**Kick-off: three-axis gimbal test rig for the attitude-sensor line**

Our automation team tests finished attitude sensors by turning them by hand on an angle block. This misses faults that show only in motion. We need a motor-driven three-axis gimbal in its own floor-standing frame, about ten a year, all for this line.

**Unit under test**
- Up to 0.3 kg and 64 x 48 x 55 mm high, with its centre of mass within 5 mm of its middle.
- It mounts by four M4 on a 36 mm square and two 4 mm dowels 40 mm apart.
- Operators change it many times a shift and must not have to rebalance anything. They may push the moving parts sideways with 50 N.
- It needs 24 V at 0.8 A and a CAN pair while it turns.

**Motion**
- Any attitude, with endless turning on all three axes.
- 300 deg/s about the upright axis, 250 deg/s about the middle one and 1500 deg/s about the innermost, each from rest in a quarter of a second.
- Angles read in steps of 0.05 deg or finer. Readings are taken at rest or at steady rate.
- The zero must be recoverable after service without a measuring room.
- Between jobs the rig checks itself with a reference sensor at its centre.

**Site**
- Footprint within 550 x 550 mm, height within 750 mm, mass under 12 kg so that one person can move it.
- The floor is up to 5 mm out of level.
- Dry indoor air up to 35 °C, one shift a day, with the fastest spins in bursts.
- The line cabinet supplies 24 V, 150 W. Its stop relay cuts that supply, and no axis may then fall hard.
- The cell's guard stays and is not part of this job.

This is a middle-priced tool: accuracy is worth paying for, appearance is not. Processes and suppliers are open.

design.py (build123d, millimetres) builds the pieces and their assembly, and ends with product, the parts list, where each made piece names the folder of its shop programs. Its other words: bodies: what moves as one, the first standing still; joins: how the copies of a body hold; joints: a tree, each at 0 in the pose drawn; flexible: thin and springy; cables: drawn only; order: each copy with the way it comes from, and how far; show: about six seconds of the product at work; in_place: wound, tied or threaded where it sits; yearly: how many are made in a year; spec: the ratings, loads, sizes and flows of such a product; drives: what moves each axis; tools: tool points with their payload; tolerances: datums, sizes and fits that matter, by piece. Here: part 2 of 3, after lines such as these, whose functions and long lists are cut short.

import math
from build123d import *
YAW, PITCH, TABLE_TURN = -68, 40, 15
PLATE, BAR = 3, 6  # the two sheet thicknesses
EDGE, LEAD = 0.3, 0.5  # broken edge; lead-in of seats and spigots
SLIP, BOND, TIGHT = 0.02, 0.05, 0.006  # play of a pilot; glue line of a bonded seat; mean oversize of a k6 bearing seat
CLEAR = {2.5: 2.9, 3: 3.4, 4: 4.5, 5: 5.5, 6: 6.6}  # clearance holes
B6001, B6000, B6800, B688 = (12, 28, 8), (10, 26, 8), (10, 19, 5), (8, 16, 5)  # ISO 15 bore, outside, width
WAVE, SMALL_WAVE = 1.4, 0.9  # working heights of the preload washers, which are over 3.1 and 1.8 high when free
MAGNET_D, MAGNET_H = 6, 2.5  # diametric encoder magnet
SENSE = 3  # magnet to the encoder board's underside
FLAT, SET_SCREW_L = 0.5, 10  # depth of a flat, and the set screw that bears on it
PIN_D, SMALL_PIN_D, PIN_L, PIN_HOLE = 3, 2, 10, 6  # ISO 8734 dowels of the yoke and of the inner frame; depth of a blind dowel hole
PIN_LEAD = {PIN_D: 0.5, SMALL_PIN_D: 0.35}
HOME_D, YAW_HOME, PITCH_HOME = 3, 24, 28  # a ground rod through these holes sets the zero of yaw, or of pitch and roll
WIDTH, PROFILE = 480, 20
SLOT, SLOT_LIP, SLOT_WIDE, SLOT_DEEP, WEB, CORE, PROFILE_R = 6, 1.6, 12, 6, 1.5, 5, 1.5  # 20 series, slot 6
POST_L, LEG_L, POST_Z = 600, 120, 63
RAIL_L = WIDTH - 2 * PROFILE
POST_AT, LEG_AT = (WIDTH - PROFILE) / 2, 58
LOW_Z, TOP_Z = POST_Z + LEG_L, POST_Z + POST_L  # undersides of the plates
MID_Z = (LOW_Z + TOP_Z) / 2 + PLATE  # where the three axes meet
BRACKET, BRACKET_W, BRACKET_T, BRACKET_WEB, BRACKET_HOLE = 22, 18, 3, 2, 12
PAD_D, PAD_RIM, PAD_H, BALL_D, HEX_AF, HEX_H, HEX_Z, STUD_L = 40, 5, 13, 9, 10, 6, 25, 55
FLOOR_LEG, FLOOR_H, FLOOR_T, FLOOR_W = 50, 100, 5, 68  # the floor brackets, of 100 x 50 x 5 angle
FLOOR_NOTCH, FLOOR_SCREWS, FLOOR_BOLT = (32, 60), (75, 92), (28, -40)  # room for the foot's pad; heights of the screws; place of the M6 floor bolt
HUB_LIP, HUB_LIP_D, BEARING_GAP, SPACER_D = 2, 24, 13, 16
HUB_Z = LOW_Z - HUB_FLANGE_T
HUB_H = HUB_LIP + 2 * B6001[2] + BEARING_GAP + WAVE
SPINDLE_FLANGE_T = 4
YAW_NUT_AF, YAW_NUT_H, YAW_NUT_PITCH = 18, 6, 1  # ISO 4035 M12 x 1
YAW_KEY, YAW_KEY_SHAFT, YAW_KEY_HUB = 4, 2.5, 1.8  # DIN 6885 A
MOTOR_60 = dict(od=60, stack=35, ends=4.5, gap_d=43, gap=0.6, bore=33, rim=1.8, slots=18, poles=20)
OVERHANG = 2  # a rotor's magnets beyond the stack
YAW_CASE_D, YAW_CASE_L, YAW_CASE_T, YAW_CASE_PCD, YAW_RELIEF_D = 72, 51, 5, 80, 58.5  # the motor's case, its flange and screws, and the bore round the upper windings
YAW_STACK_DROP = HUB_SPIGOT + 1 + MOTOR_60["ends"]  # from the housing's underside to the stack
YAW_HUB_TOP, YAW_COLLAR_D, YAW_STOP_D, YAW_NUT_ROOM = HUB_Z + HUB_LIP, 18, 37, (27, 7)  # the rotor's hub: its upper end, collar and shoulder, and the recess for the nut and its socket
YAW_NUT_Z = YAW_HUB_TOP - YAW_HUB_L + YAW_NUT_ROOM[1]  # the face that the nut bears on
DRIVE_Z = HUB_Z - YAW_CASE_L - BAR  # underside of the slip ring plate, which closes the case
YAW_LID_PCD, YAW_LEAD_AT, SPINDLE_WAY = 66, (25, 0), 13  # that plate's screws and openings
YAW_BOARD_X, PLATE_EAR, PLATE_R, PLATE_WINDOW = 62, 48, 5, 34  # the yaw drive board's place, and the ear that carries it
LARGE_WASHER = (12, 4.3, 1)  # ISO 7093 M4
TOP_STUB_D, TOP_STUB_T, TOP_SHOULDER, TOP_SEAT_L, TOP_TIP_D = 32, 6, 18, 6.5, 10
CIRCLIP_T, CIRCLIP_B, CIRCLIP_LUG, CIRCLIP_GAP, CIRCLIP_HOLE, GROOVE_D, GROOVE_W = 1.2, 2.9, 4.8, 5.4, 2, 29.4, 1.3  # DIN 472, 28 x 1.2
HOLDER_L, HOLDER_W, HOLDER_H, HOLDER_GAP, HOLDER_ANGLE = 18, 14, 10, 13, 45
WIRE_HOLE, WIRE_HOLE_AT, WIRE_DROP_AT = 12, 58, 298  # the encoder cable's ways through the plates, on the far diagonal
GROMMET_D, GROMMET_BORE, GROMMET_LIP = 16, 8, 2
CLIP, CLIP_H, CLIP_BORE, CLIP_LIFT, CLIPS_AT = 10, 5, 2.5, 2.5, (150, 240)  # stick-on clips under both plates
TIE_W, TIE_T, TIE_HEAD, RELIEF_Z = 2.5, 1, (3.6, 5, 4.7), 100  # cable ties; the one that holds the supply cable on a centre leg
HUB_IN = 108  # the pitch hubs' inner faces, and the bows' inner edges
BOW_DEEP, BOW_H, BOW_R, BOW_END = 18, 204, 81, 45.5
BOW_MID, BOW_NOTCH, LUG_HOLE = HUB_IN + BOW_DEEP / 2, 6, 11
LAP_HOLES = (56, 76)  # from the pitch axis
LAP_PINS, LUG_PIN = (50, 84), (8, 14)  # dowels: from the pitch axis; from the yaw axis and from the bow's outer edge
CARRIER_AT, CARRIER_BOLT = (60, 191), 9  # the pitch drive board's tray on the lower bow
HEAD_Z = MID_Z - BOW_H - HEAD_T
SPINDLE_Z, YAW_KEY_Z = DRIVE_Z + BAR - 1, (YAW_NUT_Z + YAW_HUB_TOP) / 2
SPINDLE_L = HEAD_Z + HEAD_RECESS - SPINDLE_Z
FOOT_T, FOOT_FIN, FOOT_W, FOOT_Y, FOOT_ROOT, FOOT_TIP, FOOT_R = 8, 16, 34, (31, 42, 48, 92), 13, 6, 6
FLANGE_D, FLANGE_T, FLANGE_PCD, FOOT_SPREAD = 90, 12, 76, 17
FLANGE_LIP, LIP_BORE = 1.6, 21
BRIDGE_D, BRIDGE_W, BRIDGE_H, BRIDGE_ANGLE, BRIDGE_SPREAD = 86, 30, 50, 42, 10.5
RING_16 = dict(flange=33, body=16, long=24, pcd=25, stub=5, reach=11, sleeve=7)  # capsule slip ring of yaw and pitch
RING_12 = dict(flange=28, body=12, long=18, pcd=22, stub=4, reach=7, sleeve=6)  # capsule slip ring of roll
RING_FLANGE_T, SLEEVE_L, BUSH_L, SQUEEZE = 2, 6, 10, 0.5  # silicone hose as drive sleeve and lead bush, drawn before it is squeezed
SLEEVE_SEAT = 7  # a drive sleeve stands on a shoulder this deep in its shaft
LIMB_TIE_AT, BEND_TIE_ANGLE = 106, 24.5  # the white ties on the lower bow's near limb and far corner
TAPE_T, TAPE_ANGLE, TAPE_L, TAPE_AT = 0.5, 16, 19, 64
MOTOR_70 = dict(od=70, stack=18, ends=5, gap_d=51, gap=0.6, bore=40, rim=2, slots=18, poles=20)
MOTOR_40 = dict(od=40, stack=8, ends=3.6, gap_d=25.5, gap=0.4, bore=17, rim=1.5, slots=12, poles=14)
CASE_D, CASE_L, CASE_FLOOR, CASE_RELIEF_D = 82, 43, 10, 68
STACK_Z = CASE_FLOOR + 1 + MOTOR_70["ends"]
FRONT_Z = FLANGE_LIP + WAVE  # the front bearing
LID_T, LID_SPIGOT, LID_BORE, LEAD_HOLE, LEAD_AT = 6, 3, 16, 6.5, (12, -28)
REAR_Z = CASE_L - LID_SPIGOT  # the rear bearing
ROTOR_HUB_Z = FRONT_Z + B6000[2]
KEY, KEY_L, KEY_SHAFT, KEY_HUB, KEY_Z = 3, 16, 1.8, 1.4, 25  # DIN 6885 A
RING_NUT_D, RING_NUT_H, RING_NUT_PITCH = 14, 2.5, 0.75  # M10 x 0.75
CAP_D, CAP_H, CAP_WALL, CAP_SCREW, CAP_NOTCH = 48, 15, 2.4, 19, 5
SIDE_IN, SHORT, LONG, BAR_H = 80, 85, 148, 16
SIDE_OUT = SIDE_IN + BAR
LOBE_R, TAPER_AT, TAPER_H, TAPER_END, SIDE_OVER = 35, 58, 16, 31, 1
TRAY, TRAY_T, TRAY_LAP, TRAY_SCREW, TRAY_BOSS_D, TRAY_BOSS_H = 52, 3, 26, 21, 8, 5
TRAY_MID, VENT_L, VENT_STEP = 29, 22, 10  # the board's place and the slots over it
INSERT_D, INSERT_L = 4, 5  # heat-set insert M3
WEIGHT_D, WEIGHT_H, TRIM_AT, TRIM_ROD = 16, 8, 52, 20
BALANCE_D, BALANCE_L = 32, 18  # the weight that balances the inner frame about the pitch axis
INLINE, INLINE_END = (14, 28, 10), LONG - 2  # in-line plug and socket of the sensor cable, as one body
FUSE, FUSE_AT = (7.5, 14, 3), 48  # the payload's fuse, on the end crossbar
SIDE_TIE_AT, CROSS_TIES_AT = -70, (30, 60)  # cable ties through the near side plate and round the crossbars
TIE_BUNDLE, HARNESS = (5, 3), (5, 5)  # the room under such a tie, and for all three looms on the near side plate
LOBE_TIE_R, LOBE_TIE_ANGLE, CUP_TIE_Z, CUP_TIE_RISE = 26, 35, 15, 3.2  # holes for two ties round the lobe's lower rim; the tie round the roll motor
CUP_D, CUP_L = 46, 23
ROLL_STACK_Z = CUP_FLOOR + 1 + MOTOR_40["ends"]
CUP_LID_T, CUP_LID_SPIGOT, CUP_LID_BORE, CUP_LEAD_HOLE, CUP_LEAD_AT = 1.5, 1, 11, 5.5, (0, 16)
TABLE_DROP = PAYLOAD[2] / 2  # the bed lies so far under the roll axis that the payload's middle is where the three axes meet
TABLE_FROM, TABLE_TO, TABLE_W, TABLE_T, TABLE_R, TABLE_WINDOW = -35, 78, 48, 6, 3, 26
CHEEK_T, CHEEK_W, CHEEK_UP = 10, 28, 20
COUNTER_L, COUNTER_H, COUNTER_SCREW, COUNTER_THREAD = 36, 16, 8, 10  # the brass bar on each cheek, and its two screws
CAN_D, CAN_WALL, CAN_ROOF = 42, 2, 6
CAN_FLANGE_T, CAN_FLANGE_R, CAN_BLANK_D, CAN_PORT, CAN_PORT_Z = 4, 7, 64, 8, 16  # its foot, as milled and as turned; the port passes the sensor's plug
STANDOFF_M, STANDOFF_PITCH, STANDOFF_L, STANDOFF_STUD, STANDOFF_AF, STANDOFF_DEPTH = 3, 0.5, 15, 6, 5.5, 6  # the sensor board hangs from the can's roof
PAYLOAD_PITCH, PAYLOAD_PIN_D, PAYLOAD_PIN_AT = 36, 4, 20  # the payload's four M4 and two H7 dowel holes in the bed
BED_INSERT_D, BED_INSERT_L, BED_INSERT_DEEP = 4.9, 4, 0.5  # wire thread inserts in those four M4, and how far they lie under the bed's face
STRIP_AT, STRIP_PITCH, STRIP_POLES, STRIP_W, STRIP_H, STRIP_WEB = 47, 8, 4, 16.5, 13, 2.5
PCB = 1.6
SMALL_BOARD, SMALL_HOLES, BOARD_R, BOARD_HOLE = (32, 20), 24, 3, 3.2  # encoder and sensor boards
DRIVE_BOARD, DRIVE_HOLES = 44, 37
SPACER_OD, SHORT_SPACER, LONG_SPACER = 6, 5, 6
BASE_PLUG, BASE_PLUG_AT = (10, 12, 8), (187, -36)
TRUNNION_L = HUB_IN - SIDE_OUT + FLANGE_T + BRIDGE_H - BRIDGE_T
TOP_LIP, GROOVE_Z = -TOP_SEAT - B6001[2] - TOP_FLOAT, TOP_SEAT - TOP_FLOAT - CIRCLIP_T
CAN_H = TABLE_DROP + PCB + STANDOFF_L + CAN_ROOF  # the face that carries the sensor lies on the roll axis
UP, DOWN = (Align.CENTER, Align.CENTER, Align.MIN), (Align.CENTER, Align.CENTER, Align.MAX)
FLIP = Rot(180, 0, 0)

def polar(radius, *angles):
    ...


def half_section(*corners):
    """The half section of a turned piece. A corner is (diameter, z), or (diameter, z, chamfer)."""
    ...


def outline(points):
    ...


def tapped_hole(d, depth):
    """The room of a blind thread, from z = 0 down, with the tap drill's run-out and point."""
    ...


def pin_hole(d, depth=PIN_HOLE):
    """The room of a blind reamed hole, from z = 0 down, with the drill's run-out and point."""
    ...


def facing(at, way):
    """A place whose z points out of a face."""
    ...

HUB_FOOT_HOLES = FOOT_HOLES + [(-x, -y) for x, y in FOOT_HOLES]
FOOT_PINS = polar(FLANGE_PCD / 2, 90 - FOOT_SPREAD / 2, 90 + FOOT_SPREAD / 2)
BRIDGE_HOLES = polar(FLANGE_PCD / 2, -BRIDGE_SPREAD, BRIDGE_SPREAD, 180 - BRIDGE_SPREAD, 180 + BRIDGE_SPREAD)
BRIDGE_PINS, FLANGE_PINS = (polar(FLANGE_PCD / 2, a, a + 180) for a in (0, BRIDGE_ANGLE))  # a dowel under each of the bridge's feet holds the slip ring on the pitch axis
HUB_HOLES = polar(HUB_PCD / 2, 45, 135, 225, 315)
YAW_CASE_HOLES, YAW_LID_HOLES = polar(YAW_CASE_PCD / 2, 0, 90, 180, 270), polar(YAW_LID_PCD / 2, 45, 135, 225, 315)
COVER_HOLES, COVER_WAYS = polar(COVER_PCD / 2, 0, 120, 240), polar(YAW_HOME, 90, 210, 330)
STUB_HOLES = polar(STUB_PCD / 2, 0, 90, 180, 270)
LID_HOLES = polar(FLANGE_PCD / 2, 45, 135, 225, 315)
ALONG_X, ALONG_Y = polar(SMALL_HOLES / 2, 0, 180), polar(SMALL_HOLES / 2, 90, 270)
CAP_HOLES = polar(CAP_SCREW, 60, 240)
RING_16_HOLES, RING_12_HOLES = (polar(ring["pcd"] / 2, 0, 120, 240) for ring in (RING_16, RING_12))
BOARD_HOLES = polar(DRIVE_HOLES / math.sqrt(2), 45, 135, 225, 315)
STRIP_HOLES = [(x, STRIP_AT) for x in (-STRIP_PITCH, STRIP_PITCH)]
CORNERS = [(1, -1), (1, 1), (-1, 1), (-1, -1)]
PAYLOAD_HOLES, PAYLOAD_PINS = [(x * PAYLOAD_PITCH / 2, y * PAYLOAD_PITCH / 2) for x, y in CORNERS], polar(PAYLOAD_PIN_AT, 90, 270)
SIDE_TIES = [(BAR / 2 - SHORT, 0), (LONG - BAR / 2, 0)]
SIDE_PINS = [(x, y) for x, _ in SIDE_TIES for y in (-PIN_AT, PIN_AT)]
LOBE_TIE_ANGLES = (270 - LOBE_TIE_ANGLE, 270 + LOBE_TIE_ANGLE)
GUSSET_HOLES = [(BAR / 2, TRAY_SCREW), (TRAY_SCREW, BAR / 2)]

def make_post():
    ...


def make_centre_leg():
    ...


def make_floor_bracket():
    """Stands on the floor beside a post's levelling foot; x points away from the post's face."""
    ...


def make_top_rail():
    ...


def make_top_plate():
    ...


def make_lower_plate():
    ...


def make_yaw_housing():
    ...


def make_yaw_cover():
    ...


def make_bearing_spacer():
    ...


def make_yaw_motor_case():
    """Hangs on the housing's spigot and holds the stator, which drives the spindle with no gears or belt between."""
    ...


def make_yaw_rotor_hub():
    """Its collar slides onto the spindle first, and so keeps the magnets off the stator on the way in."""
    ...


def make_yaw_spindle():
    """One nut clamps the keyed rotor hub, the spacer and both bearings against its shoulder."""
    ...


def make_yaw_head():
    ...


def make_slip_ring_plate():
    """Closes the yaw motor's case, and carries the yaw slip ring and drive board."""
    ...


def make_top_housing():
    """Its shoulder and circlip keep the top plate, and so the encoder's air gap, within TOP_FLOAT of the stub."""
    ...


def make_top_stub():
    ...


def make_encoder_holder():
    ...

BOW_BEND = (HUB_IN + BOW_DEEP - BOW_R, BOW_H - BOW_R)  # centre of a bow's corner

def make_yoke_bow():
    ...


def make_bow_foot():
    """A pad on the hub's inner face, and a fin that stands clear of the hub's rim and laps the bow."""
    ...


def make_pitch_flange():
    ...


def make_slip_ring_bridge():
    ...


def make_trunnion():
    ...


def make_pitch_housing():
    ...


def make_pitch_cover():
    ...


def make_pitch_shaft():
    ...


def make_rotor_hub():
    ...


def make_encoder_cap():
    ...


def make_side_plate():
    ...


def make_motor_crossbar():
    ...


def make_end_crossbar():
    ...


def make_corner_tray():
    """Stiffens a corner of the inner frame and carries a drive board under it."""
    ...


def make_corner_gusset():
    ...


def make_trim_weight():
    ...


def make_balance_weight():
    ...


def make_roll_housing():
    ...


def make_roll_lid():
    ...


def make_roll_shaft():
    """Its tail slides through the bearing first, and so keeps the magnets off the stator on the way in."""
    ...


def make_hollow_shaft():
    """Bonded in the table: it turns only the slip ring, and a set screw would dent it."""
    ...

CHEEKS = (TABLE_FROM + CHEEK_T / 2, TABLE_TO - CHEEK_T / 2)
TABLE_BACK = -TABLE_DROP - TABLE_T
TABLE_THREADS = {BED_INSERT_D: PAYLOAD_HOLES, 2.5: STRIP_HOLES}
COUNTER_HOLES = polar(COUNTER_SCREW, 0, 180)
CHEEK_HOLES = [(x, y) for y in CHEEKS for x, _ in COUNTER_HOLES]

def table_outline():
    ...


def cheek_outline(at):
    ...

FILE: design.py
def make_table():
    """A cradle: the item under test stands on its bed, between the cheeks, round the point where the three axes meet."""
    with BuildPart() as table:
        with BuildSketch(Plane.XY.offset(TABLE_BACK)):
            add(table_outline())
            Circle(TABLE_WINDOW / 2, mode=Mode.SUBTRACT)
        extrude(amount=TABLE_T)
        with BuildSketch(Plane.XY.offset(-TABLE_DROP)):
            add([cheek_outline(at) for at in CHEEKS])
        extrude(amount=TABLE_DROP + CHEEK_UP)
        with Locations(facing((0, 0, 0), (0, 1, 0))):
            Hole(B688[0] / 2)
        with Locations(facing((0, CHEEKS[0], 0), (-1, 0, 0))):  # the set screw
            Cylinder(2, CHEEK_W, align=UP, mode=Mode.SUBTRACT)
        with Locations(*[(x, y, CHEEK_UP) for x, y in CHEEK_HOLES]):
            add(tapped_hole(4, COUNTER_THREAD), mode=Mode.SUBTRACT)
        for d, holes in (*TABLE_THREADS.items(), (PAYLOAD_PIN_D, PAYLOAD_PINS)):
            with Locations(*holes):
                Hole(d / 2)
        with Locations(facing((CHEEK_W / 2, -PITCH_HOME, 0), (1, 0, 0))):
            add(pin_hole(HOME_D), mode=Mode.SUBTRACT)
    return table.part


def can_blank():
    inner, roof = CAN_D - 2 * CAN_WALL, CAN_H - CAN_ROOF
    with BuildPart() as blank:
        revolve(half_section((inner, 0, EDGE), (CAN_BLANK_D, 0), (CAN_BLANK_D, CAN_FLANGE_T), (CAN_D, CAN_FLANGE_T), (CAN_D, CAN_H, LEAD), (0, CAN_H), (0, roof), (inner, roof)), Axis.Z)
    return blank.part


def can_outline():
    with BuildSketch() as plan:
        RectangleRounded(TABLE_W, -2 * (TABLE_FROM + CHEEK_T), CAN_FLANGE_R)
    return plan.sketch


def make_sensor_can():
    """The rig's own test item, balanced about its sensor. Its foot seats on the bed, square against the near cheek; any other payload takes its place and its four screws."""
    with BuildPart() as can:
        add(can_blank())
        extrude(can_outline(), CAN_H, mode=Mode.INTERSECT)
        with Locations(*PAYLOAD_HOLES):
            Hole(CLEAR[4] / 2)
        with Locations(*[(x, y, CAN_H) for x, y in ALONG_Y]):
            Hole(1.5, CAN_ROOF)
        with Locations(facing((0, CAN_D / 4, CAN_PORT_Z), (0, 1, 0))):
            Cylinder(CAN_PORT / 2, CAN_D, align=UP, mode=Mode.SUBTRACT)
    return can.part


def make_counterweight():
    """One on each cheek balances the bed about the roll axis. They are fitted once: a payload whose centre of mass lies within 5 mm of the axis needs no trim."""
    with BuildPart() as bar:
        Box(COUNTER_L, CHEEK_T, COUNTER_H, align=UP)
        with Locations(*COUNTER_HOLES):
            Hole(CLEAR[4] / 2)
    return bar.part


# ================================================================ boards
def board(size, holes):
    with BuildPart() as pcb:
        with BuildSketch():
            RectangleRounded(*size, BOARD_R)
            with Locations(*holes):
                Circle(BOARD_HOLE / 2, mode=Mode.SUBTRACT)
        extrude(amount=PCB)
    return pcb.part


def make_encoder_board():
    return board(SMALL_BOARD, ALONG_X)


def make_sensor_board():
    return board(SMALL_BOARD, ALONG_X)


def make_drive_board():
    return board((DRIVE_BOARD, DRIVE_BOARD), BOARD_HOLES)


# ================================================================ bought parts
def socket_key(af, at, depth):
    with BuildPart() as key:
        with BuildSketch(Plane.XY.offset(at)):
            RegularPolygon(af / 2, 6, major_radius=False)
        extrude(amount=-depth)
    return key.part


def cap_screw(d, length):
    """ISO 4762"""
    head, af = {2.5: (4.5, 2), 3: (5.5, 2.5), 4: (7, 3), 6: (10, 5)}[d]
    with BuildPart() as screw:
        revolve(half_section((0, -length), (d, -length, 0.12 * d), (d, 0), (head, 0), (head, d, 0.1 * d), (0, d)), Axis.Z)
        add(socket_key(af, d, 0.55 * d), mode=Mode.SUBTRACT)
    return screw.part


def button_screw(d, length):
    """ISO 7380"""
    head, af, high = 1.9 * d, {3: 2, 4: 2.5, 5: 3}[d], 0.55 * d
    with BuildPart() as screw:
        with BuildSketch(Plane.XZ):
            with BuildLine():
                Polyline((0.4 * d, high), (0, high), (0, -length), (0.38 * d, -length), (d / 2, 0.12 * d - length), (d / 2, 0), (head / 2, 0), (head / 2, 0.15 * high))
                RadiusArc((head / 2, 0.15 * high), (0.4 * d, high), -1.2 * d)
            make_face()
        revolve(axis=Axis.Z)
        add(socket_key(af, high, 0.35 * d), mode=Mode.SUBTRACT)
    return screw.part


def countersunk_screw(length):
    """ISO 10642 M3"""
    with BuildPart() as screw:
        revolve(half_section((0, -length), (3, -length, EDGE), (3, -1.86), (6.72, 0), (0, 0)), Axis.Z)
        add(socket_key(2, 0, 1.1), mode=Mode.SUBTRACT)
    return screw.part


def threaded_rod(length, key=0):
    """M4 stud, or with a key an ISO 4026 set screw"""
    with BuildPart() as rod:
        revolve(half_section((0, -length), (4, -length, 0.45), (4, 0, EDGE), (0, 0)), Axis.Z)
        if key:
            add(socket_key(key, 0, key), mode=Mode.SUBTRACT)
    return rod.part


def hex_nut(d, af, high):
    with BuildPart() as nut:
        revolve(half_section((d, 0), (1.16 * af, 0, 0.08 * af), (1.16 * af, high, 0.08 * af), (d, high)), Axis.Z)
        add(socket_key(af, high, high), mode=Mode.INTERSECT)
    return nut.part


def tube(outer, inner, long):
    with BuildPart() as piece:
        Cylinder(outer / 2, long, align=UP)
        if inner:
            Hole(inner / 2)
    return piece.part


def bearing_rings(size):
    """The inner ring with its raceway; the outer ring with its shields, and its balls as one torus"""
    bore, outside, wide = size
    split, shield, ball = bore + 0.32 * (outside - bore), outside - 0.32 * (outside - bore), 0.14 * (outside - bore)
    with BuildPart() as inner:
        revolve(half_section((bore, 0, EDGE), (split, 0), (split, wide), (bore, wide, EDGE)), Axis.Z)
        with Locations((0, 0, wide / 2)):
            Torus((bore + outside) / 4, ball + SLIP, mode=Mode.SUBTRACT)
    with BuildPart() as outer:
        revolve(half_section((split + 0.2, EDGE), (shield, EDGE), (shield, 0), (outside, 0, EDGE), (outside, wide, EDGE), (shield, wide), (shield, wide - EDGE), (split + 0.2, wide - EDGE)), Axis.Z)
        with Locations((0, 0, wide / 2)):
            Torus((bore + outside) / 4, ball)
    return inner.part, outer.part


def wave_washer(outer, inner, thick, high):
    wave = (high - thick) / 2
    rims = [Edge.make_spline([(*polar(d / 2, a)[0], wave + wave * math.cos(math.radians(3 * a))) for a in range(0, 360, 10)], periodic=True) for d in (inner, outer)]
    with BuildPart() as washer:
        extrude(Face.make_surface_from_curves(*rims), amount=thick, dir=(0, 0, 1))
    return washer.part


def make_bracket():
    with BuildPart() as bracket:
        with BuildSketch(Plane.XZ):
            Circle(BRACKET)
            Rectangle(BRACKET, BRACKET, align=(Align.MIN, Align.MAX), mode=Mode.INTERSECT)
        extrude(amount=BRACKET_W / 2, both=True)
        with Locations((BRACKET_T, 0, -BRACKET_T)):
            Box(BRACKET, BRACKET_W - 2 * BRACKET_WEB, BRACKET, align=(Align.MIN, Align.CENTER, Align.MAX), mode=Mode.SUBTRACT)
        with Locations((BRACKET_HOLE, 0, 0), facing((0, 0, -BRACKET_HOLE), (1, 0, 0))):
            Hole(CLEAR[4] / 2)
    return bracket.part


def make_hammer_nut():
    """For slot 6; the slot runs along x."""
    long, wide, thick, neck = 10, 5.8, 3.1, 1.3
    with BuildPart() as nut:
        with Locations((0, 0, -thick / 2)):
            Box(wide, long, thick)
        chamfer(nut.edges().filter_by(Axis.X).group_by(Axis.Z)[0], 1)
        Box(wide, wide, neck, align=UP)
        Hole(2)
    return nut.part


def make_foot_stud():
    ball = PAD_H - BALL_D / 4
    with BuildPart() as stud:
        revolve(half_section((0, ball), (6, ball), (6, HEX_Z + STUD_L, 0.6), (0, HEX_Z + STUD_L)), Axis.Z)
        add(socket_key(HEX_AF, HEX_Z, HEX_H))
        with Locations((0, 0, ball)):
            Sphere(BALL_D / 2)
    return stud.part


def make_foot_pad():
    with BuildPart() as pad:
        revolve(half_section((0, 0), (PAD_D, 0), (PAD_D, PAD_RIM), (2 * BALL_D, PAD_H - 1), (1.5 * BALL_D, PAD_H), (0, PAD_H)), Axis.Z)
        fillet(pad.edges().filter_by(GeomType.CIRCLE).group_by(SortBy.RADIUS)[-1].sort_by(Axis.Z)[-1], 3)
        with Locations((0, 0, PAD_H - BALL_D / 4)):
            Sphere(BALL_D / 2, mode=Mode.SUBTRACT)
    return pad.part


def make_standoff():
    with BuildPart() as standoff:
        Cylinder(0.59 * STANDOFF_AF, STANDOFF_L, align=UP)
        chamfer(standoff.edges().filter_by(GeomType.CIRCLE), 0.08 * STANDOFF_AF)  # turned ends, which cut the hexagon's corners
        with BuildSketch():
            RegularPolygon(STANDOFF_AF / 2, 6, major_radius=False, rotation=30)
        extrude(amount=STANDOFF_L, mode=Mode.INTERSECT)
        with Locations((0, 0, STANDOFF_L)):
            Cylinder(STANDOFF_M / 2, STANDOFF_DEPTH, align=DOWN, mode=Mode.SUBTRACT)
        Cylinder(STANDOFF_M / 2 - 0.65 * STANDOFF_PITCH, 1.5 * STANDOFF_PITCH, align=DOWN)  # undercut
        with Locations((0, 0, -1.5 * STANDOFF_PITCH)):
            Cylinder(STANDOFF_M / 2, STANDOFF_STUD - 1.5 * STANDOFF_PITCH, align=DOWN)
        chamfer(standoff.edges().group_by(Axis.Z)[0], 0.6 * STANDOFF_PITCH)
    return standoff.part


def slip_ring_parts(ring):
    """Flange, can and rotor of a capsule; the rotor's stub points down -z."""
    top = RING_FLANGE_T + ring["long"]
    with BuildPart() as flange:
        revolve(half_section((ring["stub"] + 1, 0), (ring["flange"], 0), (ring["flange"], RING_FLANGE_T, EDGE), (ring["stub"] + 1, RING_FLANGE_T)), Axis.Z)
        with PolarLocations(ring["pcd"] / 2, 3):
            Hole(BOARD_HOLE / 2)
    with BuildPart() as can:
        revolve(half_section((ring["stub"] + 0.1, RING_FLANGE_T), (ring["body"], RING_FLANGE_T), (ring["body"], top, 1), (0, top), (0, top - 3), (ring["stub"] + 0.1, top - 3)), Axis.Z)
    with BuildPart() as rotor:
        revolve(half_section((0, -ring["reach"]), (ring["stub"], -ring["reach"], EDGE), (ring["stub"], top - 3.1), (0, top - 3.1)), Axis.Z)
    return flange.part, can.part, rotor.part


def motor_parts(m):
    """Stack, windings and rotor of a frameless torque motor; the stack stands on z = 0."""
    coil_out, coil_in, magnets = m["od"] - 2 * m["rim"], m["gap_d"] + 2.6, m["gap_d"] - 2 * m["gap"]
    with BuildPart() as stack:
        add(tube(m["od"], m["gap_d"], m["stack"]))
        with PolarLocations(m["gap_d"] / 2, m["slots"]):
            Box(2.4, 1.2, m["stack"], align=UP, mode=Mode.SUBTRACT)
    with BuildPart() as windings:
        for root, end in ((0, -m["ends"]), (m["stack"], m["stack"] + m["ends"])):
            revolve(half_section((coil_in, root), (coil_out, root), (coil_out, end, 1), (coil_in, end, 1)), Axis.Z)
            with Locations((0, 0, end)):
                with PolarLocations((coil_in + coil_out) / 4, m["slots"]):
                    Box((coil_out - coil_in) / 2 + 2, 1, 1.5 * m["ends"], mode=Mode.SUBTRACT)
    with BuildPart() as rotor:
        with Locations((0, 0, -OVERHANG)):
            add(tube(magnets, m["bore"], m["stack"] + 2 * OVERHANG))
            with PolarLocations(magnets / 2, m["poles"]):
                Box((magnets - m["bore"]) / 2, 0.5, m["stack"] + 2 * OVERHANG, align=UP, mode=Mode.SUBTRACT)
    return stack.part, windings.part, rotor.part


def make_insert():
    with BuildPart() as insert:
        Cylinder(INSERT_D / 2, INSERT_L, align=DOWN)
        Hole(1.5)
    return insert.part


def parallel_key(wide):
    with BuildPart() as key:
        with BuildSketch():
            SlotOverall(KEY_L, wide)
        extrude(amount=wide)
    return key.part


def make_ring_nut():
    with BuildPart() as nut:
        revolve(half_section((B6800[0], 0), (RING_NUT_D, 0), (RING_NUT_D, RING_NUT_H, EDGE), (B6800[0], RING_NUT_H)), Axis.Z)
        with Locations((0, 0, RING_NUT_H)):
            Box(RING_NUT_D, 1.5, 1, align=DOWN, mode=Mode.SUBTRACT)
    return nut.part


def make_terminal_strip():
    with BuildPart() as strip:
        Box(STRIP_PITCH * STRIP_POLES - 3, 5, STRIP_WEB, align=UP)
        with GridLocations(STRIP_PITCH, 1, STRIP_POLES, 1):
            Box(STRIP_PITCH - 1, STRIP_W, 6.4, align=UP)
            with GridLocations(1, STRIP_W / 2 + 1, 1, 2):
                Cylinder(3, STRIP_H, align=UP)
                with Locations((0, 0, STRIP_H)):
                    Cylinder(2.1, 3, align=DOWN, mode=Mode.SUBTRACT)
            with Locations(facing((0, 0, 3.4), (0, 1, 0))):
                Hole(1.4)
        with GridLocations(STRIP_PITCH, 1, STRIP_POLES - 1, 1):
            Hole(1.35)
            with Locations((0, 0, STRIP_WEB)):
                Cylinder(2.4, STRIP_H, align=UP, mode=Mode.SUBTRACT)
    return strip.part


def plug(size):
    with BuildPart() as body:
        Box(*size, align=UP)
        fillet(body.edges().filter_by(Axis.Y), 1)
        with Locations((0, 0, size[2])):  # the latch
            Box(size[0] / 3, size[1] / 4, 1, align=DOWN, mode=Mode.SUBTRACT)
    return body.part


def dowel(d):
    """ISO 8734; the chamfered end, which goes in first, stands on z = 0."""
    lead = PIN_LEAD[d]
    with BuildPart() as pin:
        with Locations((0, 0, lead)):
            Cylinder(d / 2, PIN_L - lead, align=UP)
        fillet(pin.edges().sort_by(Axis.Z)[-1], 0.08 * d)
        Cone(d / 2 - lead * math.tan(math.radians(15)), d / 2, lead, align=UP)
    return pin.part


def make_circlip():
    outer = GROOVE_D / 2
    reach, across = outer - CIRCLIP_LUG + CIRCLIP_HOLE, CIRCLIP_GAP / 2 + CIRCLIP_HOLE  # the plier holes
    turn = math.degrees(math.asin(across / reach))
    with BuildPart() as ring:
        with BuildSketch() as flat:
            Circle(outer + CIRCLIP_B)
            with Locations((0, -0.2 * CIRCLIP_B)):  # it thins toward its lugs
                Circle(outer - 0.8 * CIRCLIP_B, mode=Mode.SUBTRACT)
            with Locations(Rot(0, 0, turn) * Pos(-CIRCLIP_GAP / 4, -outer)):
                Rectangle(2 * CIRCLIP_HOLE + CIRCLIP_GAP / 2, 2 * CIRCLIP_LUG)
            mirror(about=Plane.YZ)
            Circle(outer, mode=Mode.INTERSECT)
            Rectangle(CIRCLIP_GAP, GROOVE_D, align=(Align.CENTER, Align.MAX), mode=Mode.SUBTRACT)
            fillet(flat.vertices(), 0.2 * CIRCLIP_B)
            with Locations(*polar(reach, 270 - turn, 270 + turn)):
                Circle(CIRCLIP_HOLE / 2, mode=Mode.SUBTRACT)
        extrude(amount=CIRCLIP_T)
    return ring.part


def make_grommet():
    with BuildPart() as grommet:
        with Locations((0, 0, -GROMMET_LIP), (0, 0, PLATE)):
            Cylinder(GROMMET_D / 2, GROMMET_LIP, align=UP)
        fillet(grommet.edges(), 0.4 * GROMMET_LIP)
        Cylinder(WIRE_HOLE / 2, PLATE, align=UP)
        Hole(GROMMET_BORE / 2)
    return grommet.part


def make_cable_clip():
    """The cable runs along x."""
    with BuildPart() as clip:
        Box(CLIP, CLIP, 1, align=UP)
        Box(CLIP / 2, 2 * CLIP_BORE, CLIP_H, align=UP)
        with Locations(facing((0, 0, CLIP_LIFT), (1, 0, 0))):
            Cylinder(CLIP_BORE / 2, CLIP, mode=Mode.SUBTRACT)
        with Locations((0, 0, CLIP_LIFT)):
            Box(CLIP, 0.6 * CLIP_BORE, CLIP_H, align=UP, mode=Mode.SUBTRACT)
    return clip.part


def make_fuse():
    with BuildPart() as fuse:
        Box(*FUSE, align=UP)
        fillet(fuse.edges().filter_by(Axis.Y), 1)
    return fuse.part


def cable_tie(wide, high, bundle):
    """Round a bar of that section and a bundle of that width and height on its +y face."""
    x, y, top = wide / 2, high / 2, high / 2 + bundle[1]
    with BuildPart() as tie:
        extrude(tape_section([(-x, -y), (x, -y), (x, y), (bundle[0] / 2, top), (-bundle[0] / 2, top), (-x, y)], TIE_T), TIE_W / 2, both=True)
        with Locations((x + TIE_HEAD[0] / 2, 0, 0)):
            Box(*TIE_HEAD)
    return tie.part


def make_cup_tie():
    """Round the roll motor's cup, and its leads on the +y side."""
    tip = CUP_D / 2 + CUP_TIE_RISE
    wrap = math.degrees(math.acos(CUP_D / 2 / tip))  # from +y to where the strap leaves the cup
    with BuildPart() as tie:
        with BuildSketch():
            for extra, mode in ((TIE_T, Mode.ADD), (0, Mode.SUBTRACT)):
                radius = CUP_D / 2 + extra
                Circle(radius, mode=mode)
                add(outline([(0, 0), *polar(radius, 90 - wrap), (0, tip * radius / (CUP_D / 2)), *polar(radius, 90 + wrap)]), mode=mode)
        extrude(amount=TIE_W / 2, both=True)
        with Locations((-CUP_D / 2 - TIE_HEAD[0] / 2, 0, 0)):
            Box(*TIE_HEAD)
    return tie.part


def tape_section(hull, thick=TAPE_T):
    with BuildSketch() as ring:
        add(outline(hull))
        offset(amount=thick)
        add(outline(hull), mode=Mode.SUBTRACT)
    return ring.sketch


def make_bow_tape():
    """Round a bow's corner and the cables on its side."""
    inner, lift = BOW_R - BOW_DEEP, BAR / 2 + 4.4
    hull = [(inner, -BAR / 2), (BOW_R, -BAR / 2), (BOW_R, BAR / 2), (BOW_R - 4, lift), (inner + 4, lift), (inner, BAR / 2)]
    with BuildPart() as tape:
        revolve(Plane.XZ * tape_section(hull), Axis.Z, TAPE_ANGLE)
    return tape.part


def bar_tape(wide, high):
    """Round a side plate and what lies on one edge."""
    half = BAR_H / 2
    hull = [(-BAR / 2, -half), (BAR / 2, -half), (wide / 2, half), (wide / 2, half + high), (-wide / 2, half + high), (-wide / 2, half)]
    with BuildPart() as tape:
        extrude(Plane.XZ * tape_section(hull), -TAPE_L)
    return tape.part


# ================================================================ where the links and joints stand
YOKE = Pos(0, 0, MID_Z) * Rot(0, 0, YAW)  # x along the pitch axis
NEAR = YOKE * Plane.YZ.offset(HUB_IN).location  # z outward from a hub's inner face
FAR = YOKE * Rot(0, 0, 180) * Plane.YZ.offset(HUB_IN).location
INNER = YOKE * Rot(-PITCH, 0, 0)  # y along the roll axis
TABLE = INNER * Rot(0, 90 - TABLE_TURN, 0)  # z out of the table's bed
NEAR_STUB = INNER * Plane.YZ.offset(SIDE_OUT).location
FAR_STUB = INNER * Rot(0, 0, 180) * Plane.YZ.offset(SIDE_OUT).location
ROLL = INNER * Pos(0, BAR - SHORT, 0) * Rot(-90, 0, 0)  # z from the motor crossbar toward the table
ROLL_END = INNER * Pos(0, LONG, 0) * Rot(-90, 0, 0)
YAW_STACK = Pos(0, 0, HUB_Z - YAW_STACK_DROP) * FLIP  # z toward the leads
BRIDGE = NEAR * Pos(0, 0, FLANGE_T) * Rot(0, 0, BRIDGE_ANGLE)
YAW_RING, PITCH_RING = Pos(0, 0, DRIVE_Z) * FLIP, BRIDGE * Pos(0, 0, BRIDGE_H)
SIDES = [INNER * Plane.YZ.offset(x).location for x in (SIDE_IN, -SIDE_OUT)]
BOWS = [YOKE * Rot(a, 0, 0) * Pos(0, 0, -BAR / 2) for a in (90, -90)]
FEET = [hub * Rot(0, 0, a) for hub in (NEAR, FAR) for a in (0, 180)]
TRAYS = [YOKE * Pos(-CARRIER_AT[0], -BAR / 2, -CARRIER_AT[1]) * Rot(-90, 0, 0) * Pos(-TRAY_MID, -TRAY_MID, -TRAY_T),
         INNER * Pos(SIDE_OUT, LONG, BAR_H / 2) * Rot(0, 0, 180)]
GUSSET_PLACE = INNER * Pos(SIDE_OUT, -SHORT, BAR_H / 2) * Rot(0, 0, 90)
DRIVE_BOARDS = [Pos(YAW_BOARD_X, 0, DRIVE_Z - SHORT_SPACER) * FLIP] + [tray * Pos(TRAY_MID, TRAY_MID, -TRAY_BOSS_H) * FLIP for tray in TRAYS]
ENCODERS = [Pos(0, 0, TOP_Z + PLATE + HOLDER_H) * Rot(0, 0, HOLDER_ANGLE + 180), FAR * Pos(0, 0, CASE_L + LID_T + LONG_SPACER), ROLL * Pos(0, 0, -BAR - LONG_SPACER) * FLIP]
SENSOR = TABLE * Pos(0, 0, PCB) * Rot(0, 0, 90) * FLIP
ROLL_ROTOR = ROLL * Rot(0, 0, 270 - TABLE_TURN)  # x toward the table's set screw
UPRIGHTS = [Pos(x * at, y * at, 0) for at in (POST_AT, LEG_AT) for x, y in CORNERS]
SEATS = [Rot(0, 0, 90 * k) * seat for k in range(4) for seat in (Pos(RAIL_L / 2, -POST_AT, 0) * Rot(0, 0, 180), Pos(POST_AT, -RAIL_L / 2, 0) * Rot(0, 0, 90))]
BRACKETS = [Pos(0, 0, z) * seat for z in (LOW_Z, TOP_Z - PROFILE) for seat in SEATS] + [Pos(0, 0, LOW_Z + PLATE) * seat * FLIP for seat in SEATS[:2]]
ON_POST = [bracket * Pos(0, 0, -BRACKET_HOLE) * Rot(0, 90, 0) for bracket in BRACKETS]  # z out of the profile, x along its slot
ON_RAIL = [bracket * Pos(BRACKET_HOLE, 0, 0) * FLIP for bracket in BRACKETS[8:16]]
ON_POST_FOOT = [seat * Pos(0, 0, z) * Rot(0, 90, 0) for seat in SEATS[::2] for z in FLOOR_SCREWS]  # the floor brackets' screws
ON_PLATE = [bracket * Pos(BRACKET_HOLE, 0, PLATE) for bracket in BRACKETS[:8]]
TAPES = [YOKE * Rot(0, 0, turn) * Rot(side * 90, 0, 0) * Pos(BOW_BEND[0], -side * BOW_BEND[1], 0) * Rot(0, 0, start)
         for turn, side, start in ((0, 1, -TAPE_ANGLE), (180, -1, 6), (180, -1, 27))]
CLIPS = [Rot(0, 0, 135) * Pos(r, 0, z) * FLIP for z in (TOP_Z, LOW_Z) for r in CLIPS_AT]
# A tie's y points to its bundle, which runs along its z.
TIES = [INNER * Plane((SIDE_OUT - BAR / 2, SIDE_TIE_AT, 0), (-1, 0, 0), (0, -1, 0)).location, INNER * Plane((CROSS_TIES_AT[0], BAR / 2 - SHORT, 0), (0, 1, 0), (-1, 0, 0)).location,
        *[INNER * Plane((x, LONG - BAR / 2, 0), (0, -1, 0), (1, 0, 0)).location for x in (-CROSS_TIES_AT[1], -CROSS_TIES_AT[0], CROSS_TIES_AT[0])]]
TIE_SEAT = math.sqrt(CLEAR[3] ** 2 - TIE_W ** 2) / 2  # how far from its hole's middle a tie bears
LOBE_WEB, SIDE_WEB = LOBE_R - LOBE_TIE_R - TIE_SEAT, BAR_H / 2 - TIE_SEAT  # what it grips between there and the rim
LOBE_TIES = [SIDES[0] * Rot(0, 0, a) * Pos(LOBE_R - LOBE_WEB / 2, 0, BAR / 2) * Rot(-90, 0, 0) for a in LOBE_TIE_ANGLES]
CUP_TIE = ROLL * Pos(0, 0, CUP_TIE_Z) * Rot(0, 0, -20)
LIMB_TIES = [YOKE * Pos(BOW_MID, 0, -LIMB_TIE_AT) * FLIP,
             YOKE * Pos(-BOW_BEND[0], 0, -BOW_BEND[1]) * Rot(0, -BEND_TIE_ANGLE, 180) * Pos(BOW_R - BOW_DEEP / 2, 0, 0)]
RELIEF = UPRIGHTS[4] * Pos(0, 0, RELIEF_Z) * Rot(0, 0, -90)
FUSE_PLACE = ROLL_END * Pos(FUSE_AT, 0, 0) * Rot(0, 0, 90)
(TOP_WAY,), (LOW_WAY,) = polar(WIRE_HOLE_AT, 135), polar(WIRE_DROP_AT, 135)


def on(place, points, z=0, turn=Rot(0, 0, 0)):
    """A place at each point of a hole pattern."""
    return [place * Pos(x, y, z) * turn for x, y in points]


WORLD = Location()
ACROSS = Rot(0, 90, 0)
# Where each kind of fastener stands; its z points the way that it comes out.
AT = {
    "Hammer nut": [p * Pos(0, 0, -SLOT_LIP) for p in ON_POST + ON_RAIL + ON_POST_FOOT],
    "Floor bracket screw": [p * Pos(0, 0, FLOOR_T) for p in ON_POST_FOOT],
    "Bracket screw": [p * Pos(0, 0, BRACKET_T) for p in ON_POST + ON_RAIL],
    "Corner bolt": [p * Pos(0, 0, BRACKET_T) for p in ON_PLATE[:2]],
    "Plate bolt": ON_PLATE[2:],
    "Plate nut": [p * Pos(0, 0, -PLATE - BRACKET_T) * FLIP for p in ON_PLATE],
    "Post screw, thread lock": [p * Pos(0, 0, TOP_Z + PLATE) for p in UPRIGHTS[:4]],
    "Leg screw, thread lock": [p * Pos(0, 0, LOW_Z + PLATE) for p in UPRIGHTS[4:]],
    "Hub screw, thread lock": on(WORLD, HUB_HOLES, LOW_Z + PLATE),
    "Top washer": on(WORLD, HUB_HOLES, TOP_Z + PLATE),
    "Top screw, thread lock": on(WORLD, HUB_HOLES, TOP_Z + PLATE + LARGE_WASHER[2]),
    "Yaw cover screw": on(WORLD, COVER_HOLES, HUB_Z + HUB_H + PLATE),
    "Spindle screw": on(Rot(0, 0, YAW), STUB_HOLES, SPINDLE_Z + SPINDLE_L - SPINDLE_FLANGE_T, FLIP),
    "Yaw case screw, thread lock": on(WORLD, YAW_CASE_HOLES, HUB_Z - YAW_CASE_T, FLIP),
    "Yaw lid screw": on(WORLD, YAW_LID_HOLES, DRIVE_Z, FLIP),
    "Slip ring screw, nylon patch": on(YAW_RING, RING_16_HOLES, RING_FLANGE_T) + on(PITCH_RING, RING_16_HOLES, RING_FLANGE_T) + on(ROLL_END, RING_12_HOLES, RING_FLANGE_T),
    "Board spacer": on(DRIVE_BOARDS[0], BOARD_HOLES, -SHORT_SPACER),
    "Board screw": on(DRIVE_BOARDS[0], BOARD_HOLES, PCB),
    "Sensor standoff, thread lock": on(SENSOR, ALONG_X, -STANDOFF_L),
    "Sensor screw, nylon patch": on(SENSOR, ALONG_X, PCB),
    "Tray insert": on(DRIVE_BOARDS[1], BOARD_HOLES) + on(DRIVE_BOARDS[2], BOARD_HOLES),
    "Tray board screw": on(DRIVE_BOARDS[1], BOARD_HOLES, PCB) + on(DRIVE_BOARDS[2], BOARD_HOLES, PCB),
    "Tray screw, nylon patch": [p for corner in (GUSSET_PLACE, TRAYS[1]) for p in on(corner, GUSSET_HOLES, TRAY_T)],
    "Tray bolt, nylon patch": on(TRAYS[0], [(TRAY_MID + x, TRAY_MID) for x in (-CARRIER_BOLT, CARRIER_BOLT)], 0, FLIP),
    "Tray nut": on(TRAYS[0], [(TRAY_MID + x, TRAY_MID) for x in (-CARRIER_BOLT, CARRIER_BOLT)], TRAY_T + BAR),
    "Encoder spacer": on(ENCODERS[1], ALONG_X, -LONG_SPACER) + on(ENCODERS[2], ALONG_X, -LONG_SPACER),
    "Yaw encoder screw": on(ENCODERS[0], ALONG_X, PCB),
    "Pitch encoder screw": on(ENCODERS[1], ALONG_X, PCB),
    "Roll encoder screw": on(ENCODERS[2], ALONG_X, PCB),
    "Magnet": [p * Pos(0, 0, -SENSE - MAGNET_H) for p in ENCODERS],

    "Lug screw": [YOKE * Pos(x, -BAR / 2, s * (BOW_H - BOW_DEEP / 2)) * Rot(90, 0, 0) for s in (1, -1) for x in (-LUG_HOLE, LUG_HOLE)],
    "Lap screw": [foot * Pos(BAR / 2, y, BOW_DEEP / 2) * ACROSS for foot in FEET for y in LAP_HOLES],
    "Lug pin": [YOKE * Pos(x * LUG_PIN[0], PIN_L - BAR / 2, s * (BOW_H - LUG_PIN[1])) * Rot(90, 0, 0) for s in (1, -1) for x in (-1, 1)],
    "Lap pin": [foot * Pos(BAR / 2 - PIN_L, y, BOW_DEEP / 2) * ACROSS for foot in FEET for y in LAP_PINS],
    "Foot pin": [p for foot in FEET for p in on(foot, FOOT_PINS, PIN_L / 2, FLIP)],
    "Bridge pin": on(BRIDGE, BRIDGE_PINS, -PIN_L / 2),
    "Flange bolt": on(NEAR, HUB_FOOT_HOLES, FLANGE_T),
    "Flange nut": on(NEAR, HUB_FOOT_HOLES, -FOOT_T, FLIP),
    "Foot screw": on(FAR, HUB_FOOT_HOLES, -FOOT_T, FLIP),
    "Bridge screw": on(BRIDGE, BRIDGE_HOLES, -FLANGE_T, FLIP),
    "Weight screw": on(NEAR, polar(FLANGE_PCD / 2, 0, 180), FLANGE_T),
    "Pitch cover screw": on(FAR, LID_HOLES, CASE_L + LID_T),
    "Cap screw, nylon patch": on(FAR, CAP_HOLES, CASE_L + LID_T + CAP_H),
    "Trunnion screw": on(NEAR_STUB, STUB_HOLES, -BAR, FLIP) + on(FAR_STUB, STUB_HOLES, -BAR, FLIP),
    "Frame screw": on(SIDES[0], SIDE_TIES, BAR) + on(SIDES[1], SIDE_TIES, 0, FLIP),
    "Frame pin": on(SIDES[0], SIDE_PINS, BAR - PIN_L) + on(SIDES[1], SIDE_PINS, PIN_L, FLIP),
    "Roll motor screw": on(ROLL, ALONG_Y, -BAR, FLIP),
    "Table set screw, thread lock": [TABLE * Pos(0, CHEEKS[0], 0) * Rot(0, -90, 0) * Pos(0, 0, B688[0] / 2 - FLAT + SET_SCREW_L)],
    "Bed insert": on(TABLE, PAYLOAD_HOLES, -TABLE_DROP - BED_INSERT_DEEP - BED_INSERT_L),
    "Can screw, nylon patch": on(TABLE, PAYLOAD_HOLES, CAN_FLANGE_T - TABLE_DROP),
    "Strip screw, nylon patch": on(TABLE, STRIP_HOLES, STRIP_WEB - TABLE_DROP),
    "Counterweight": on(TABLE, [(0, y) for y in CHEEKS], CHEEK_UP),
    "Counterweight screw, thread lock": on(TABLE, CHEEK_HOLES, CHEEK_UP + COUNTER_H),
    "Balance screw, thread lock": on(ROLL, [(-TRIM_AT, 0)], BALANCE_L),
    "Trim stud, thread lock": [ROLL * Pos(TRIM_AT, 0, -TRIM_ROD) * FLIP],
    "Trim nut": [ROLL * Pos(TRIM_AT, 0, -BAR) * FLIP],
    "Trim weight": on(NEAR, polar(FLANGE_PCD / 2, 0, 180), 0, FLIP),
}

if __name__ == "__main__":
    post, leg, rail, bracket, stud, pad = make_post(), make_centre_leg(), make_top_rail(), make_bracket(), make_foot_stud(), make_foot_pad()
    bow, bow_foot, side_plate, tray, holder, weight = make_yoke_bow(), make_bow_foot(), make_side_plate(), make_corner_tray(), make_encoder_holder(), make_trim_weight()
    drive_board, encoder_board, bow_tape, hammer_nut, standoff = make_drive_board(), make_encoder_board(), make_bow_tape(), make_hammer_nut(), make_standoff()
    (inner_6001, outer_6001), (inner_6000, outer_6000), (inner_6800, outer_6800), (inner_688, outer_688) = map(bearing_rings, (B6001, B6000, B6800, B688))
    (flange_16, can_16, rotor_16), (flange_12, can_12, rotor_12) = slip_ring_parts(RING_16), slip_ring_parts(RING_12)
    (stack_70, windings_70, rotor_70), (stack_60, windings_60, rotor_60), (stack_40, windings_40, rotor_40) = map(motor_parts, (MOTOR_70, MOTOR_60, MOTOR_40))
    pitch_washer = wave_washer(25.6, 21.4, 0.3, WAVE)
    sleeve, small_sleeve = (tube(ring["sleeve"], ring["stub"] - SQUEEZE, SLEEVE_L) for ring in (RING_16, RING_12))
    bush, small_bush, port_bush = (tube(hole + SQUEEZE, hole + SQUEEZE - 2, long) for hole, long in ((LEAD_HOLE, BUSH_L), (CUP_LEAD_HOLE, SLEEVE_L), (CAN_PORT, SLEEVE_L)))
    grommet, clip, tie, lobe_tie = make_grommet(), make_cable_clip(), cable_tie(BAR, BAR_H, TIE_BUNDLE), cable_tie(LOBE_WEB, BAR, HARNESS)
    cap = {size: cap_screw(*size) for size in ((2.5, 6), (3, 10), (3, 12), (3, 18), (3, 20), (4, 10), (4, 12), (4, 20), (4, 25), (6, 16))}
    button = {size: button_screw(*size) for size in ((3, 6), (3, 8), (3, 12), (4, 8), (4, 10), (4, 12), (4, 14), (4, 25))}
    sunk, m3_nut, m4_nut, magnet, insert = countersunk_screw(10), hex_nut(3, 5.5, 2.4), hex_nut(4, 7, 3.2), tube(MAGNET_D, 0, MAGNET_H), make_insert()
    short_spacer, long_spacer = tube(SPACER_OD, BOARD_HOLE, SHORT_SPACER), tube(SPACER_OD, BOARD_HOLE, LONG_SPACER)
    set_screw, trim_stud, ring_nut, pin, small_pin = threaded_rod(SET_SCREW_L, 2), threaded_rod(TRIM_ROD), make_ring_nut(), dowel(PIN_D), dowel(SMALL_PIN_D)
    counterweight, large_washer, limb_tie = make_counterweight(), tube(*LARGE_WASHER), cable_tie(BOW_DEEP, BAR, (10, 4.4))
    yaw_bearings = [Pos(0, 0, z) for z in (HUB_Z + HUB_LIP, HUB_Z + HUB_LIP + B6001[2] + BEARING_GAP, MID_Z + BOW_H + TOP_SHOULDER)]
    pitch_bearings = [FAR * Pos(0, 0, FRONT_Z), NEAR * Pos(0, 0, FLANGE_T - FLANGE_LIP - WAVE - B6000[2])]
    roll_bearings = [ROLL, ROLL_END * Pos(0, 0, -SMALL_WAVE - B688[2])]
    assembly = Compound(children=[
        *[p * Pos(0, 0, POST_Z) * post for p in UPRIGHTS[:4]],  # Post
        *[p * Pos(0, 0, POST_Z) * leg for p in UPRIGHTS[4:]],  # Centre leg
        *[Rot(0, 0, 90 * k) * Pos(-RAIL_L / 2, -POST_AT, TOP_Z - PROFILE / 2) * ACROSS * rail for k in range(4)],  # Top rail
        *[p * stud for p in UPRIGHTS],  # Foot stud, thread lock
        *[p * pad for p in UPRIGHTS[:6] + UPRIGHTS[7:]],  # Foot pad
        UPRIGHTS[6] * pad,  # Pale foot pad-1
        *[p * bracket for p in BRACKETS],  # Corner bracket
        *[p * make_floor_bracket() for p in SEATS[::2]],  # Floor bracket
        Pos(0, 0, LOW_Z) * make_lower_plate(),  # Lower plate-1
        Pos(0, 0, TOP_Z) * make_top_plate(),  # Top plate-1
        Pos(0, 0, HUB_Z) * make_yaw_housing(),  # Yaw housing-1
        Pos(0, 0, HUB_Z + HUB_H) * make_yaw_cover(),  # Yaw cover-1
        *[p * inner_6001 for p in yaw_bearings],  # Yaw bearing inner ring
        *[p * outer_6001 for p in yaw_bearings],  # Yaw bearing outer ring
        yaw_bearings[0] * Pos(0, 0, B6001[2]) * make_bearing_spacer(),  # Bearing spacer-1
        Pos(0, 0, HUB_Z + HUB_H - WAVE) * wave_washer(27.6, 23, 0.3, WAVE),  # Yaw wave washer-1
        Pos(0, 0, SPINDLE_Z) * Rot(0, 0, YAW) * make_yaw_spindle(),  # Yaw spindle-1
        Pos(0, 0, HEAD_Z) * Rot(0, 0, YAW) * make_yaw_head(),  # Yaw head-1
        Pos(0, 0, HUB_Z) * make_yaw_motor_case(),  # Yaw motor case-1
        YAW_STACK * stack_60,  # Yaw stator-1
        YAW_STACK * windings_60,  # Yaw windings-1
        YAW_STACK * rotor_60,  # Yaw rotor-1
        Pos(0, 0, YAW_HUB_TOP) * Rot(0, 0, YAW) * FLIP * make_yaw_rotor_hub(),  # Yaw rotor hub-1
        Rot(0, 0, YAW) * Pos(B6001[0] / 2 - YAW_KEY_SHAFT, 0, YAW_KEY_Z) * ACROSS * parallel_key(YAW_KEY),  # Yaw key-1
        Pos(0, 0, YAW_NUT_Z) * FLIP * hex_nut(B6001[0], YAW_NUT_AF, YAW_NUT_H),  # Yaw lock nut, thread lock-1
        Pos(0, 0, DRIVE_Z) * make_slip_ring_plate(),  # Slip ring plate-1
        *[p * flange_16 for p in (YAW_RING, PITCH_RING)],  # Slip ring flange
        *[p * can_16 for p in (YAW_RING, PITCH_RING)],  # Slip ring capsule
        *[p * rotor_16 for p in (YAW_RING, PITCH_RING)],  # Slip ring rotor
        *[p * sleeve for p in (Pos(0, 0, SPINDLE_Z + SLEEVE_SEAT) * FLIP, NEAR_STUB * Pos(0, 0, TRUNNION_L - SLEEVE_SEAT))],  # Drive sleeve
        Pos(0, 0, TOP_Z) * make_top_housing(),  # Top housing-1
        YOKE * Pos(0, 0, BOW_H) * make_top_stub(),  # Top stub-1
        Pos(0, 0, TOP_Z + GROOVE_Z) * make_circlip(),  # Top circlip-1
        yaw_bearings[2] * Pos(0, 0, B6001[2]) * ring_nut,  # Top lock nut, thread lock-1
        *[Pos(0, 0, TOP_Z + PLATE) * Rot(0, 0, HOLDER_ANGLE + a) * holder for a in (0, 180)],  # Encoder holder
        *[p * bow for p in BOWS],  # Yoke bow
        *[p * bow_foot for p in FEET],  # Bow foot
        NEAR * make_pitch_flange(),  # Pitch flange-1
        BRIDGE * make_slip_ring_bridge(),  # Slip ring bridge-1
        NEAR_STUB * make_trunnion(),  # Trunnion-1
        FAR * make_pitch_housing(),  # Pitch housing-1
        FAR * Pos(0, 0, CASE_L) * make_pitch_cover(),  # Pitch cover-1
        FAR * Pos(0, 0, CASE_L + LID_T) * make_encoder_cap(),  # Encoder cap-1
        FAR * Pos(0, 0, STACK_Z) * stack_70,  # Pitch stator-1
        FAR * Pos(0, 0, STACK_Z) * windings_70,  # Pitch windings-1
        FAR * Pos(0, 0, STACK_Z) * rotor_70,  # Pitch rotor-1
        FAR_STUB * make_pitch_shaft(),  # Pitch shaft-1
        FAR_STUB * Pos(0, 0, HUB_IN - SIDE_OUT + ROTOR_HUB_Z) * make_rotor_hub(),  # Rotor hub-1
        FAR_STUB * Pos(B6000[0] / 2 - KEY_SHAFT, 0, HUB_IN - SIDE_OUT + KEY_Z) * ACROSS * parallel_key(KEY),  # Parallel key-1
        FAR * Pos(0, 0, REAR_Z + B6800[2]) * ring_nut,  # Pitch lock nut, thread lock-1
        *[p * inner_6000 for p in pitch_bearings],  # Pitch bearing inner ring
        *[p * outer_6000 for p in pitch_bearings],  # Pitch bearing outer ring
        FAR * Pos(0, 0, REAR_Z) * inner_6800,  # Rear bearing inner ring-1
        FAR * Pos(0, 0, REAR_Z) * outer_6800,  # Rear bearing outer ring-1
        *[p * pitch_washer for p in (FAR * Pos(0, 0, FLANGE_LIP), NEAR * Pos(0, 0, FLANGE_T - FLANGE_LIP - WAVE))],  # Pitch wave washer
        *[p * side_plate for p in SIDES],  # Side plate
        INNER * Pos(0, BAR - SHORT, 0) * Rot(90, 0, 0) * make_motor_crossbar(),  # Motor crossbar-1
        INNER * Pos(0, LONG, 0) * Rot(90, 0, 0) * make_end_crossbar(),  # End crossbar-1
        *[p * tray for p in TRAYS],  # Corner tray
        GUSSET_PLACE * make_corner_gusset(),  # Corner gusset-1
        ROLL * make_roll_housing(),  # Roll housing-1
        ROLL * Pos(0, 0, CUP_L) * make_roll_lid(),  # Roll lid-1
        ROLL * Pos(0, 0, ROLL_STACK_Z) * stack_40,  # Roll stator-1
        ROLL * Pos(0, 0, ROLL_STACK_Z) * windings_40,  # Roll windings-1
        ROLL * Pos(0, 0, ROLL_STACK_Z) * rotor_40,  # Roll rotor-1
        ROLL_ROTOR * make_roll_shaft(),  # Roll shaft-1
        INNER * Pos(0, TABLE_TO, 0) * Rot(-90, 0, 0) * make_hollow_shaft(),  # Hollow shaft-1
        *[p * inner_688 for p in roll_bearings],  # Roll bearing inner ring
        *[p * outer_688 for p in roll_bearings],  # Roll bearing outer ring
        ROLL_END * Pos(0, 0, -SMALL_WAVE) * wave_washer(15.6, 12.8, 0.2, SMALL_WAVE),  # Roll wave washer-1
        ROLL_END * flange_12,  # Roll slip ring flange-1
        ROLL_END * can_12,  # Roll slip ring capsule-1
        ROLL_END * rotor_12,  # Roll slip ring rotor-1
        ROLL_END * Pos(0, 0, -SMALL_WAVE - SLEEVE_SEAT) * small_sleeve,  # Roll drive sleeve-1
        *[p * bush for p in (FAR * Pos(*LEAD_AT, CASE_L - LID_SPIGOT - 0.5), Pos(*YAW_LEAD_AT, DRIVE_Z + BAR + 0.5) * FLIP)],  # Lead bush
        ROLL * Pos(*CUP_LEAD_AT, CUP_L - CUP_LID_SPIGOT) * small_bush,  # Roll lead bush-1
        TABLE * make_table(),  # Table-1
        TABLE * Pos(0, 0, -TABLE_DROP) * make_sensor_can(),  # Sensor can-1
        TABLE * facing((0, (CAN_D - CAN_WALL - SLEEVE_L) / 2, CAN_PORT_Z - TABLE_DROP), (0, 1, 0)) * port_bush,  # Port bush-1
        TABLE * Pos(0, STRIP_AT, -TABLE_DROP) * make_terminal_strip(),  # Terminal strip-1
        SENSOR * make_sensor_board(),  # Sensor board-1
        *[p * drive_board for p in DRIVE_BOARDS],  # Drive board
        *[p * encoder_board for p in ENCODERS],  # Encoder board
        INNER * Pos(BAR / 2 - SIDE_OUT, INLINE_END - INLINE[1] / 2, BAR_H / 2) * plug(INLINE),  # In-line plug-1
        INNER * Pos(BAR / 2 - SIDE_OUT, LONG - BAR - TAPE_L - 1, 0) * bar_tape(INLINE[0], INLINE[2]),  # Plug tape-1
        INNER * Pos(SIDE_OUT - BAR / 2, TAPE_AT, 0) * Rot(0, 180, 0) * bar_tape(BAR + 1, HARNESS[1]),  # Bar tape-1
        *[p * bow_tape for p in TAPES],  # Bow tape
        *[p * tie for p in TIES[1:]],  # Cable tie
        TIES[0] * Pos(0, (BAR_H - SIDE_WEB) / 2, 0) * cable_tie(BAR, SIDE_WEB, TIE_BUNDLE),  # Side tie-1
        *[p * lobe_tie for p in LOBE_TIES],  # Lobe tie
        CUP_TIE * make_cup_tie(),  # Cup tie-1
        *[p * limb_tie for p in LIMB_TIES],  # Limb tie
        RELIEF * cable_tie(PROFILE, PROFILE, (7, 3.6)),  # Relief tie-1
        *[p * clip for p in CLIPS],  # Cable clip
        *[p * grommet for p in (Pos(*TOP_WAY, TOP_Z), Pos(*LOW_WAY, LOW_Z))],  # Grommet
        FUSE_PLACE * make_fuse(),  # Payload fuse-1
        Pos(*BASE_PLUG_AT, 0) * plug(BASE_PLUG),  # Base plug-1
        *[p * weight for p in AT["Trim weight"]],  # Trim weight
        ROLL * Pos(-TRIM_AT, 0, 0) * make_balance_weight(),  # Balance weight-1
        *[p * magnet for p in AT["Magnet"]],  # Magnet
        *[p * hammer_nut for p in AT["Hammer nut"]],  # Hammer nut
        *[p * button[4, 8] for p in AT["Bracket screw"]],  # Bracket screw
        *[p * button[4, 10] for p in AT["Floor bracket screw"]],  # Floor bracket screw
        *[p * button[4, 14] for p in AT["Corner bolt"]],  # Corner bolt
        *[p * button[4, 10] for p in AT["Plate bolt"]],  # Plate bolt
        *[p * m4_nut for p in AT["Plate nut"]],  # Plate nut
        *[p * cap[6, 16] for p in AT["Post screw, thread lock"]],  # Post screw, thread lock
        *[p * cap[6, 16] for p in AT["Leg screw, thread lock"]],  # Leg screw, thread lock
        *[p * cap[4, 10] for p in AT["Hub screw, thread lock"]],  # Hub screw, thread lock
        *[p * large_washer for p in AT["Top washer"]],  # Top washer
        *[p * cap[4, 10] for p in AT["Top screw, thread lock"]],  # Top screw, thread lock
        *[p * countersunk_screw(8) for p in AT["Yaw cover screw"]],  # Yaw cover screw
        *[p * sunk for p in AT["Spindle screw"]],  # Spindle screw
        *[p * cap[4, 12] for p in AT["Yaw case screw, thread lock"]],  # Yaw case screw, thread lock
        *[p * cap[3, 12] for p in AT["Yaw lid screw"]],  # Yaw lid screw
        *[p * button[3, 6] for p in AT["Slip ring screw, nylon patch"]],  # Slip ring screw, nylon patch
        *[p * short_spacer for p in AT["Board spacer"]],  # Board spacer
        *[p * cap[3, 10] for p in AT["Board screw"]],  # Board screw
        *[p * standoff for p in AT["Sensor standoff, thread lock"]],  # Sensor standoff, thread lock
        *[p * button[3, 6] for p in AT["Sensor screw, nylon patch"]],  # Sensor screw, nylon patch
        *[p * insert for p in AT["Tray insert"]],  # Tray insert
        *[p * button[3, 6] for p in AT["Tray board screw"]],  # Tray board screw
        *[p * button[3, 8] for p in AT["Tray screw, nylon patch"]],  # Tray screw, nylon patch
        *[p * button[3, 12] for p in AT["Tray bolt, nylon patch"]],  # Tray bolt, nylon patch
        *[p * m3_nut for p in AT["Tray nut"]],  # Tray nut
        *[p * long_spacer for p in AT["Encoder spacer"]],  # Encoder spacer
        *[p * cap[3, 20] for p in AT["Yaw encoder screw"]],  # Yaw encoder screw
        *[p * cap[3, 12] for p in AT["Pitch encoder screw"]],  # Pitch encoder screw
        *[p * cap[3, 18] for p in AT["Roll encoder screw"]],  # Roll encoder screw
        *[p * button[4, 14] for p in AT["Lug screw"]],  # Lug screw
        *[p * button[4, 12] for p in AT["Lap screw"]],  # Lap screw
        *[p * pin for p in AT["Lug pin"]],  # Lug pin
        *[p * pin for p in AT["Lap pin"]],  # Lap pin
        *[p * pin for p in AT["Foot pin"]],  # Foot pin
        *[p * pin for p in AT["Bridge pin"]],  # Bridge pin
        *[p * small_pin for p in AT["Frame pin"]],  # Frame pin
        *[p * button[4, 25] for p in AT["Flange bolt"]],  # Flange bolt
        *[p * m4_nut for p in AT["Flange nut"]],  # Flange nut
        *[p * button[4, 14] for p in AT["Foot screw"]],  # Foot screw
        *[p * cap[4, 20] for p in AT["Bridge screw"]],  # Bridge screw
        *[p * cap[4, 20] for p in AT["Weight screw"]],  # Weight screw
        *[p * cap[3, 12] for p in AT["Pitch cover screw"]],  # Pitch cover screw
        *[p * cap[3, 20] for p in AT["Cap screw, nylon patch"]],  # Cap screw, nylon patch
        *[p * cap[3, 10] for p in AT["Trunnion screw"]],  # Trunnion screw
        *[p * cap[3, 12] for p in AT["Frame screw"]],  # Frame screw
        *[p * cap[3, 10] for p in AT["Roll motor screw"]],  # Roll motor screw
        *[p * set_screw for p in AT["Table set screw, thread lock"]],  # Table set screw, thread lock
        *[p * tube(BED_INSERT_D, 4, BED_INSERT_L) for p in AT["Bed insert"]],  # Bed insert
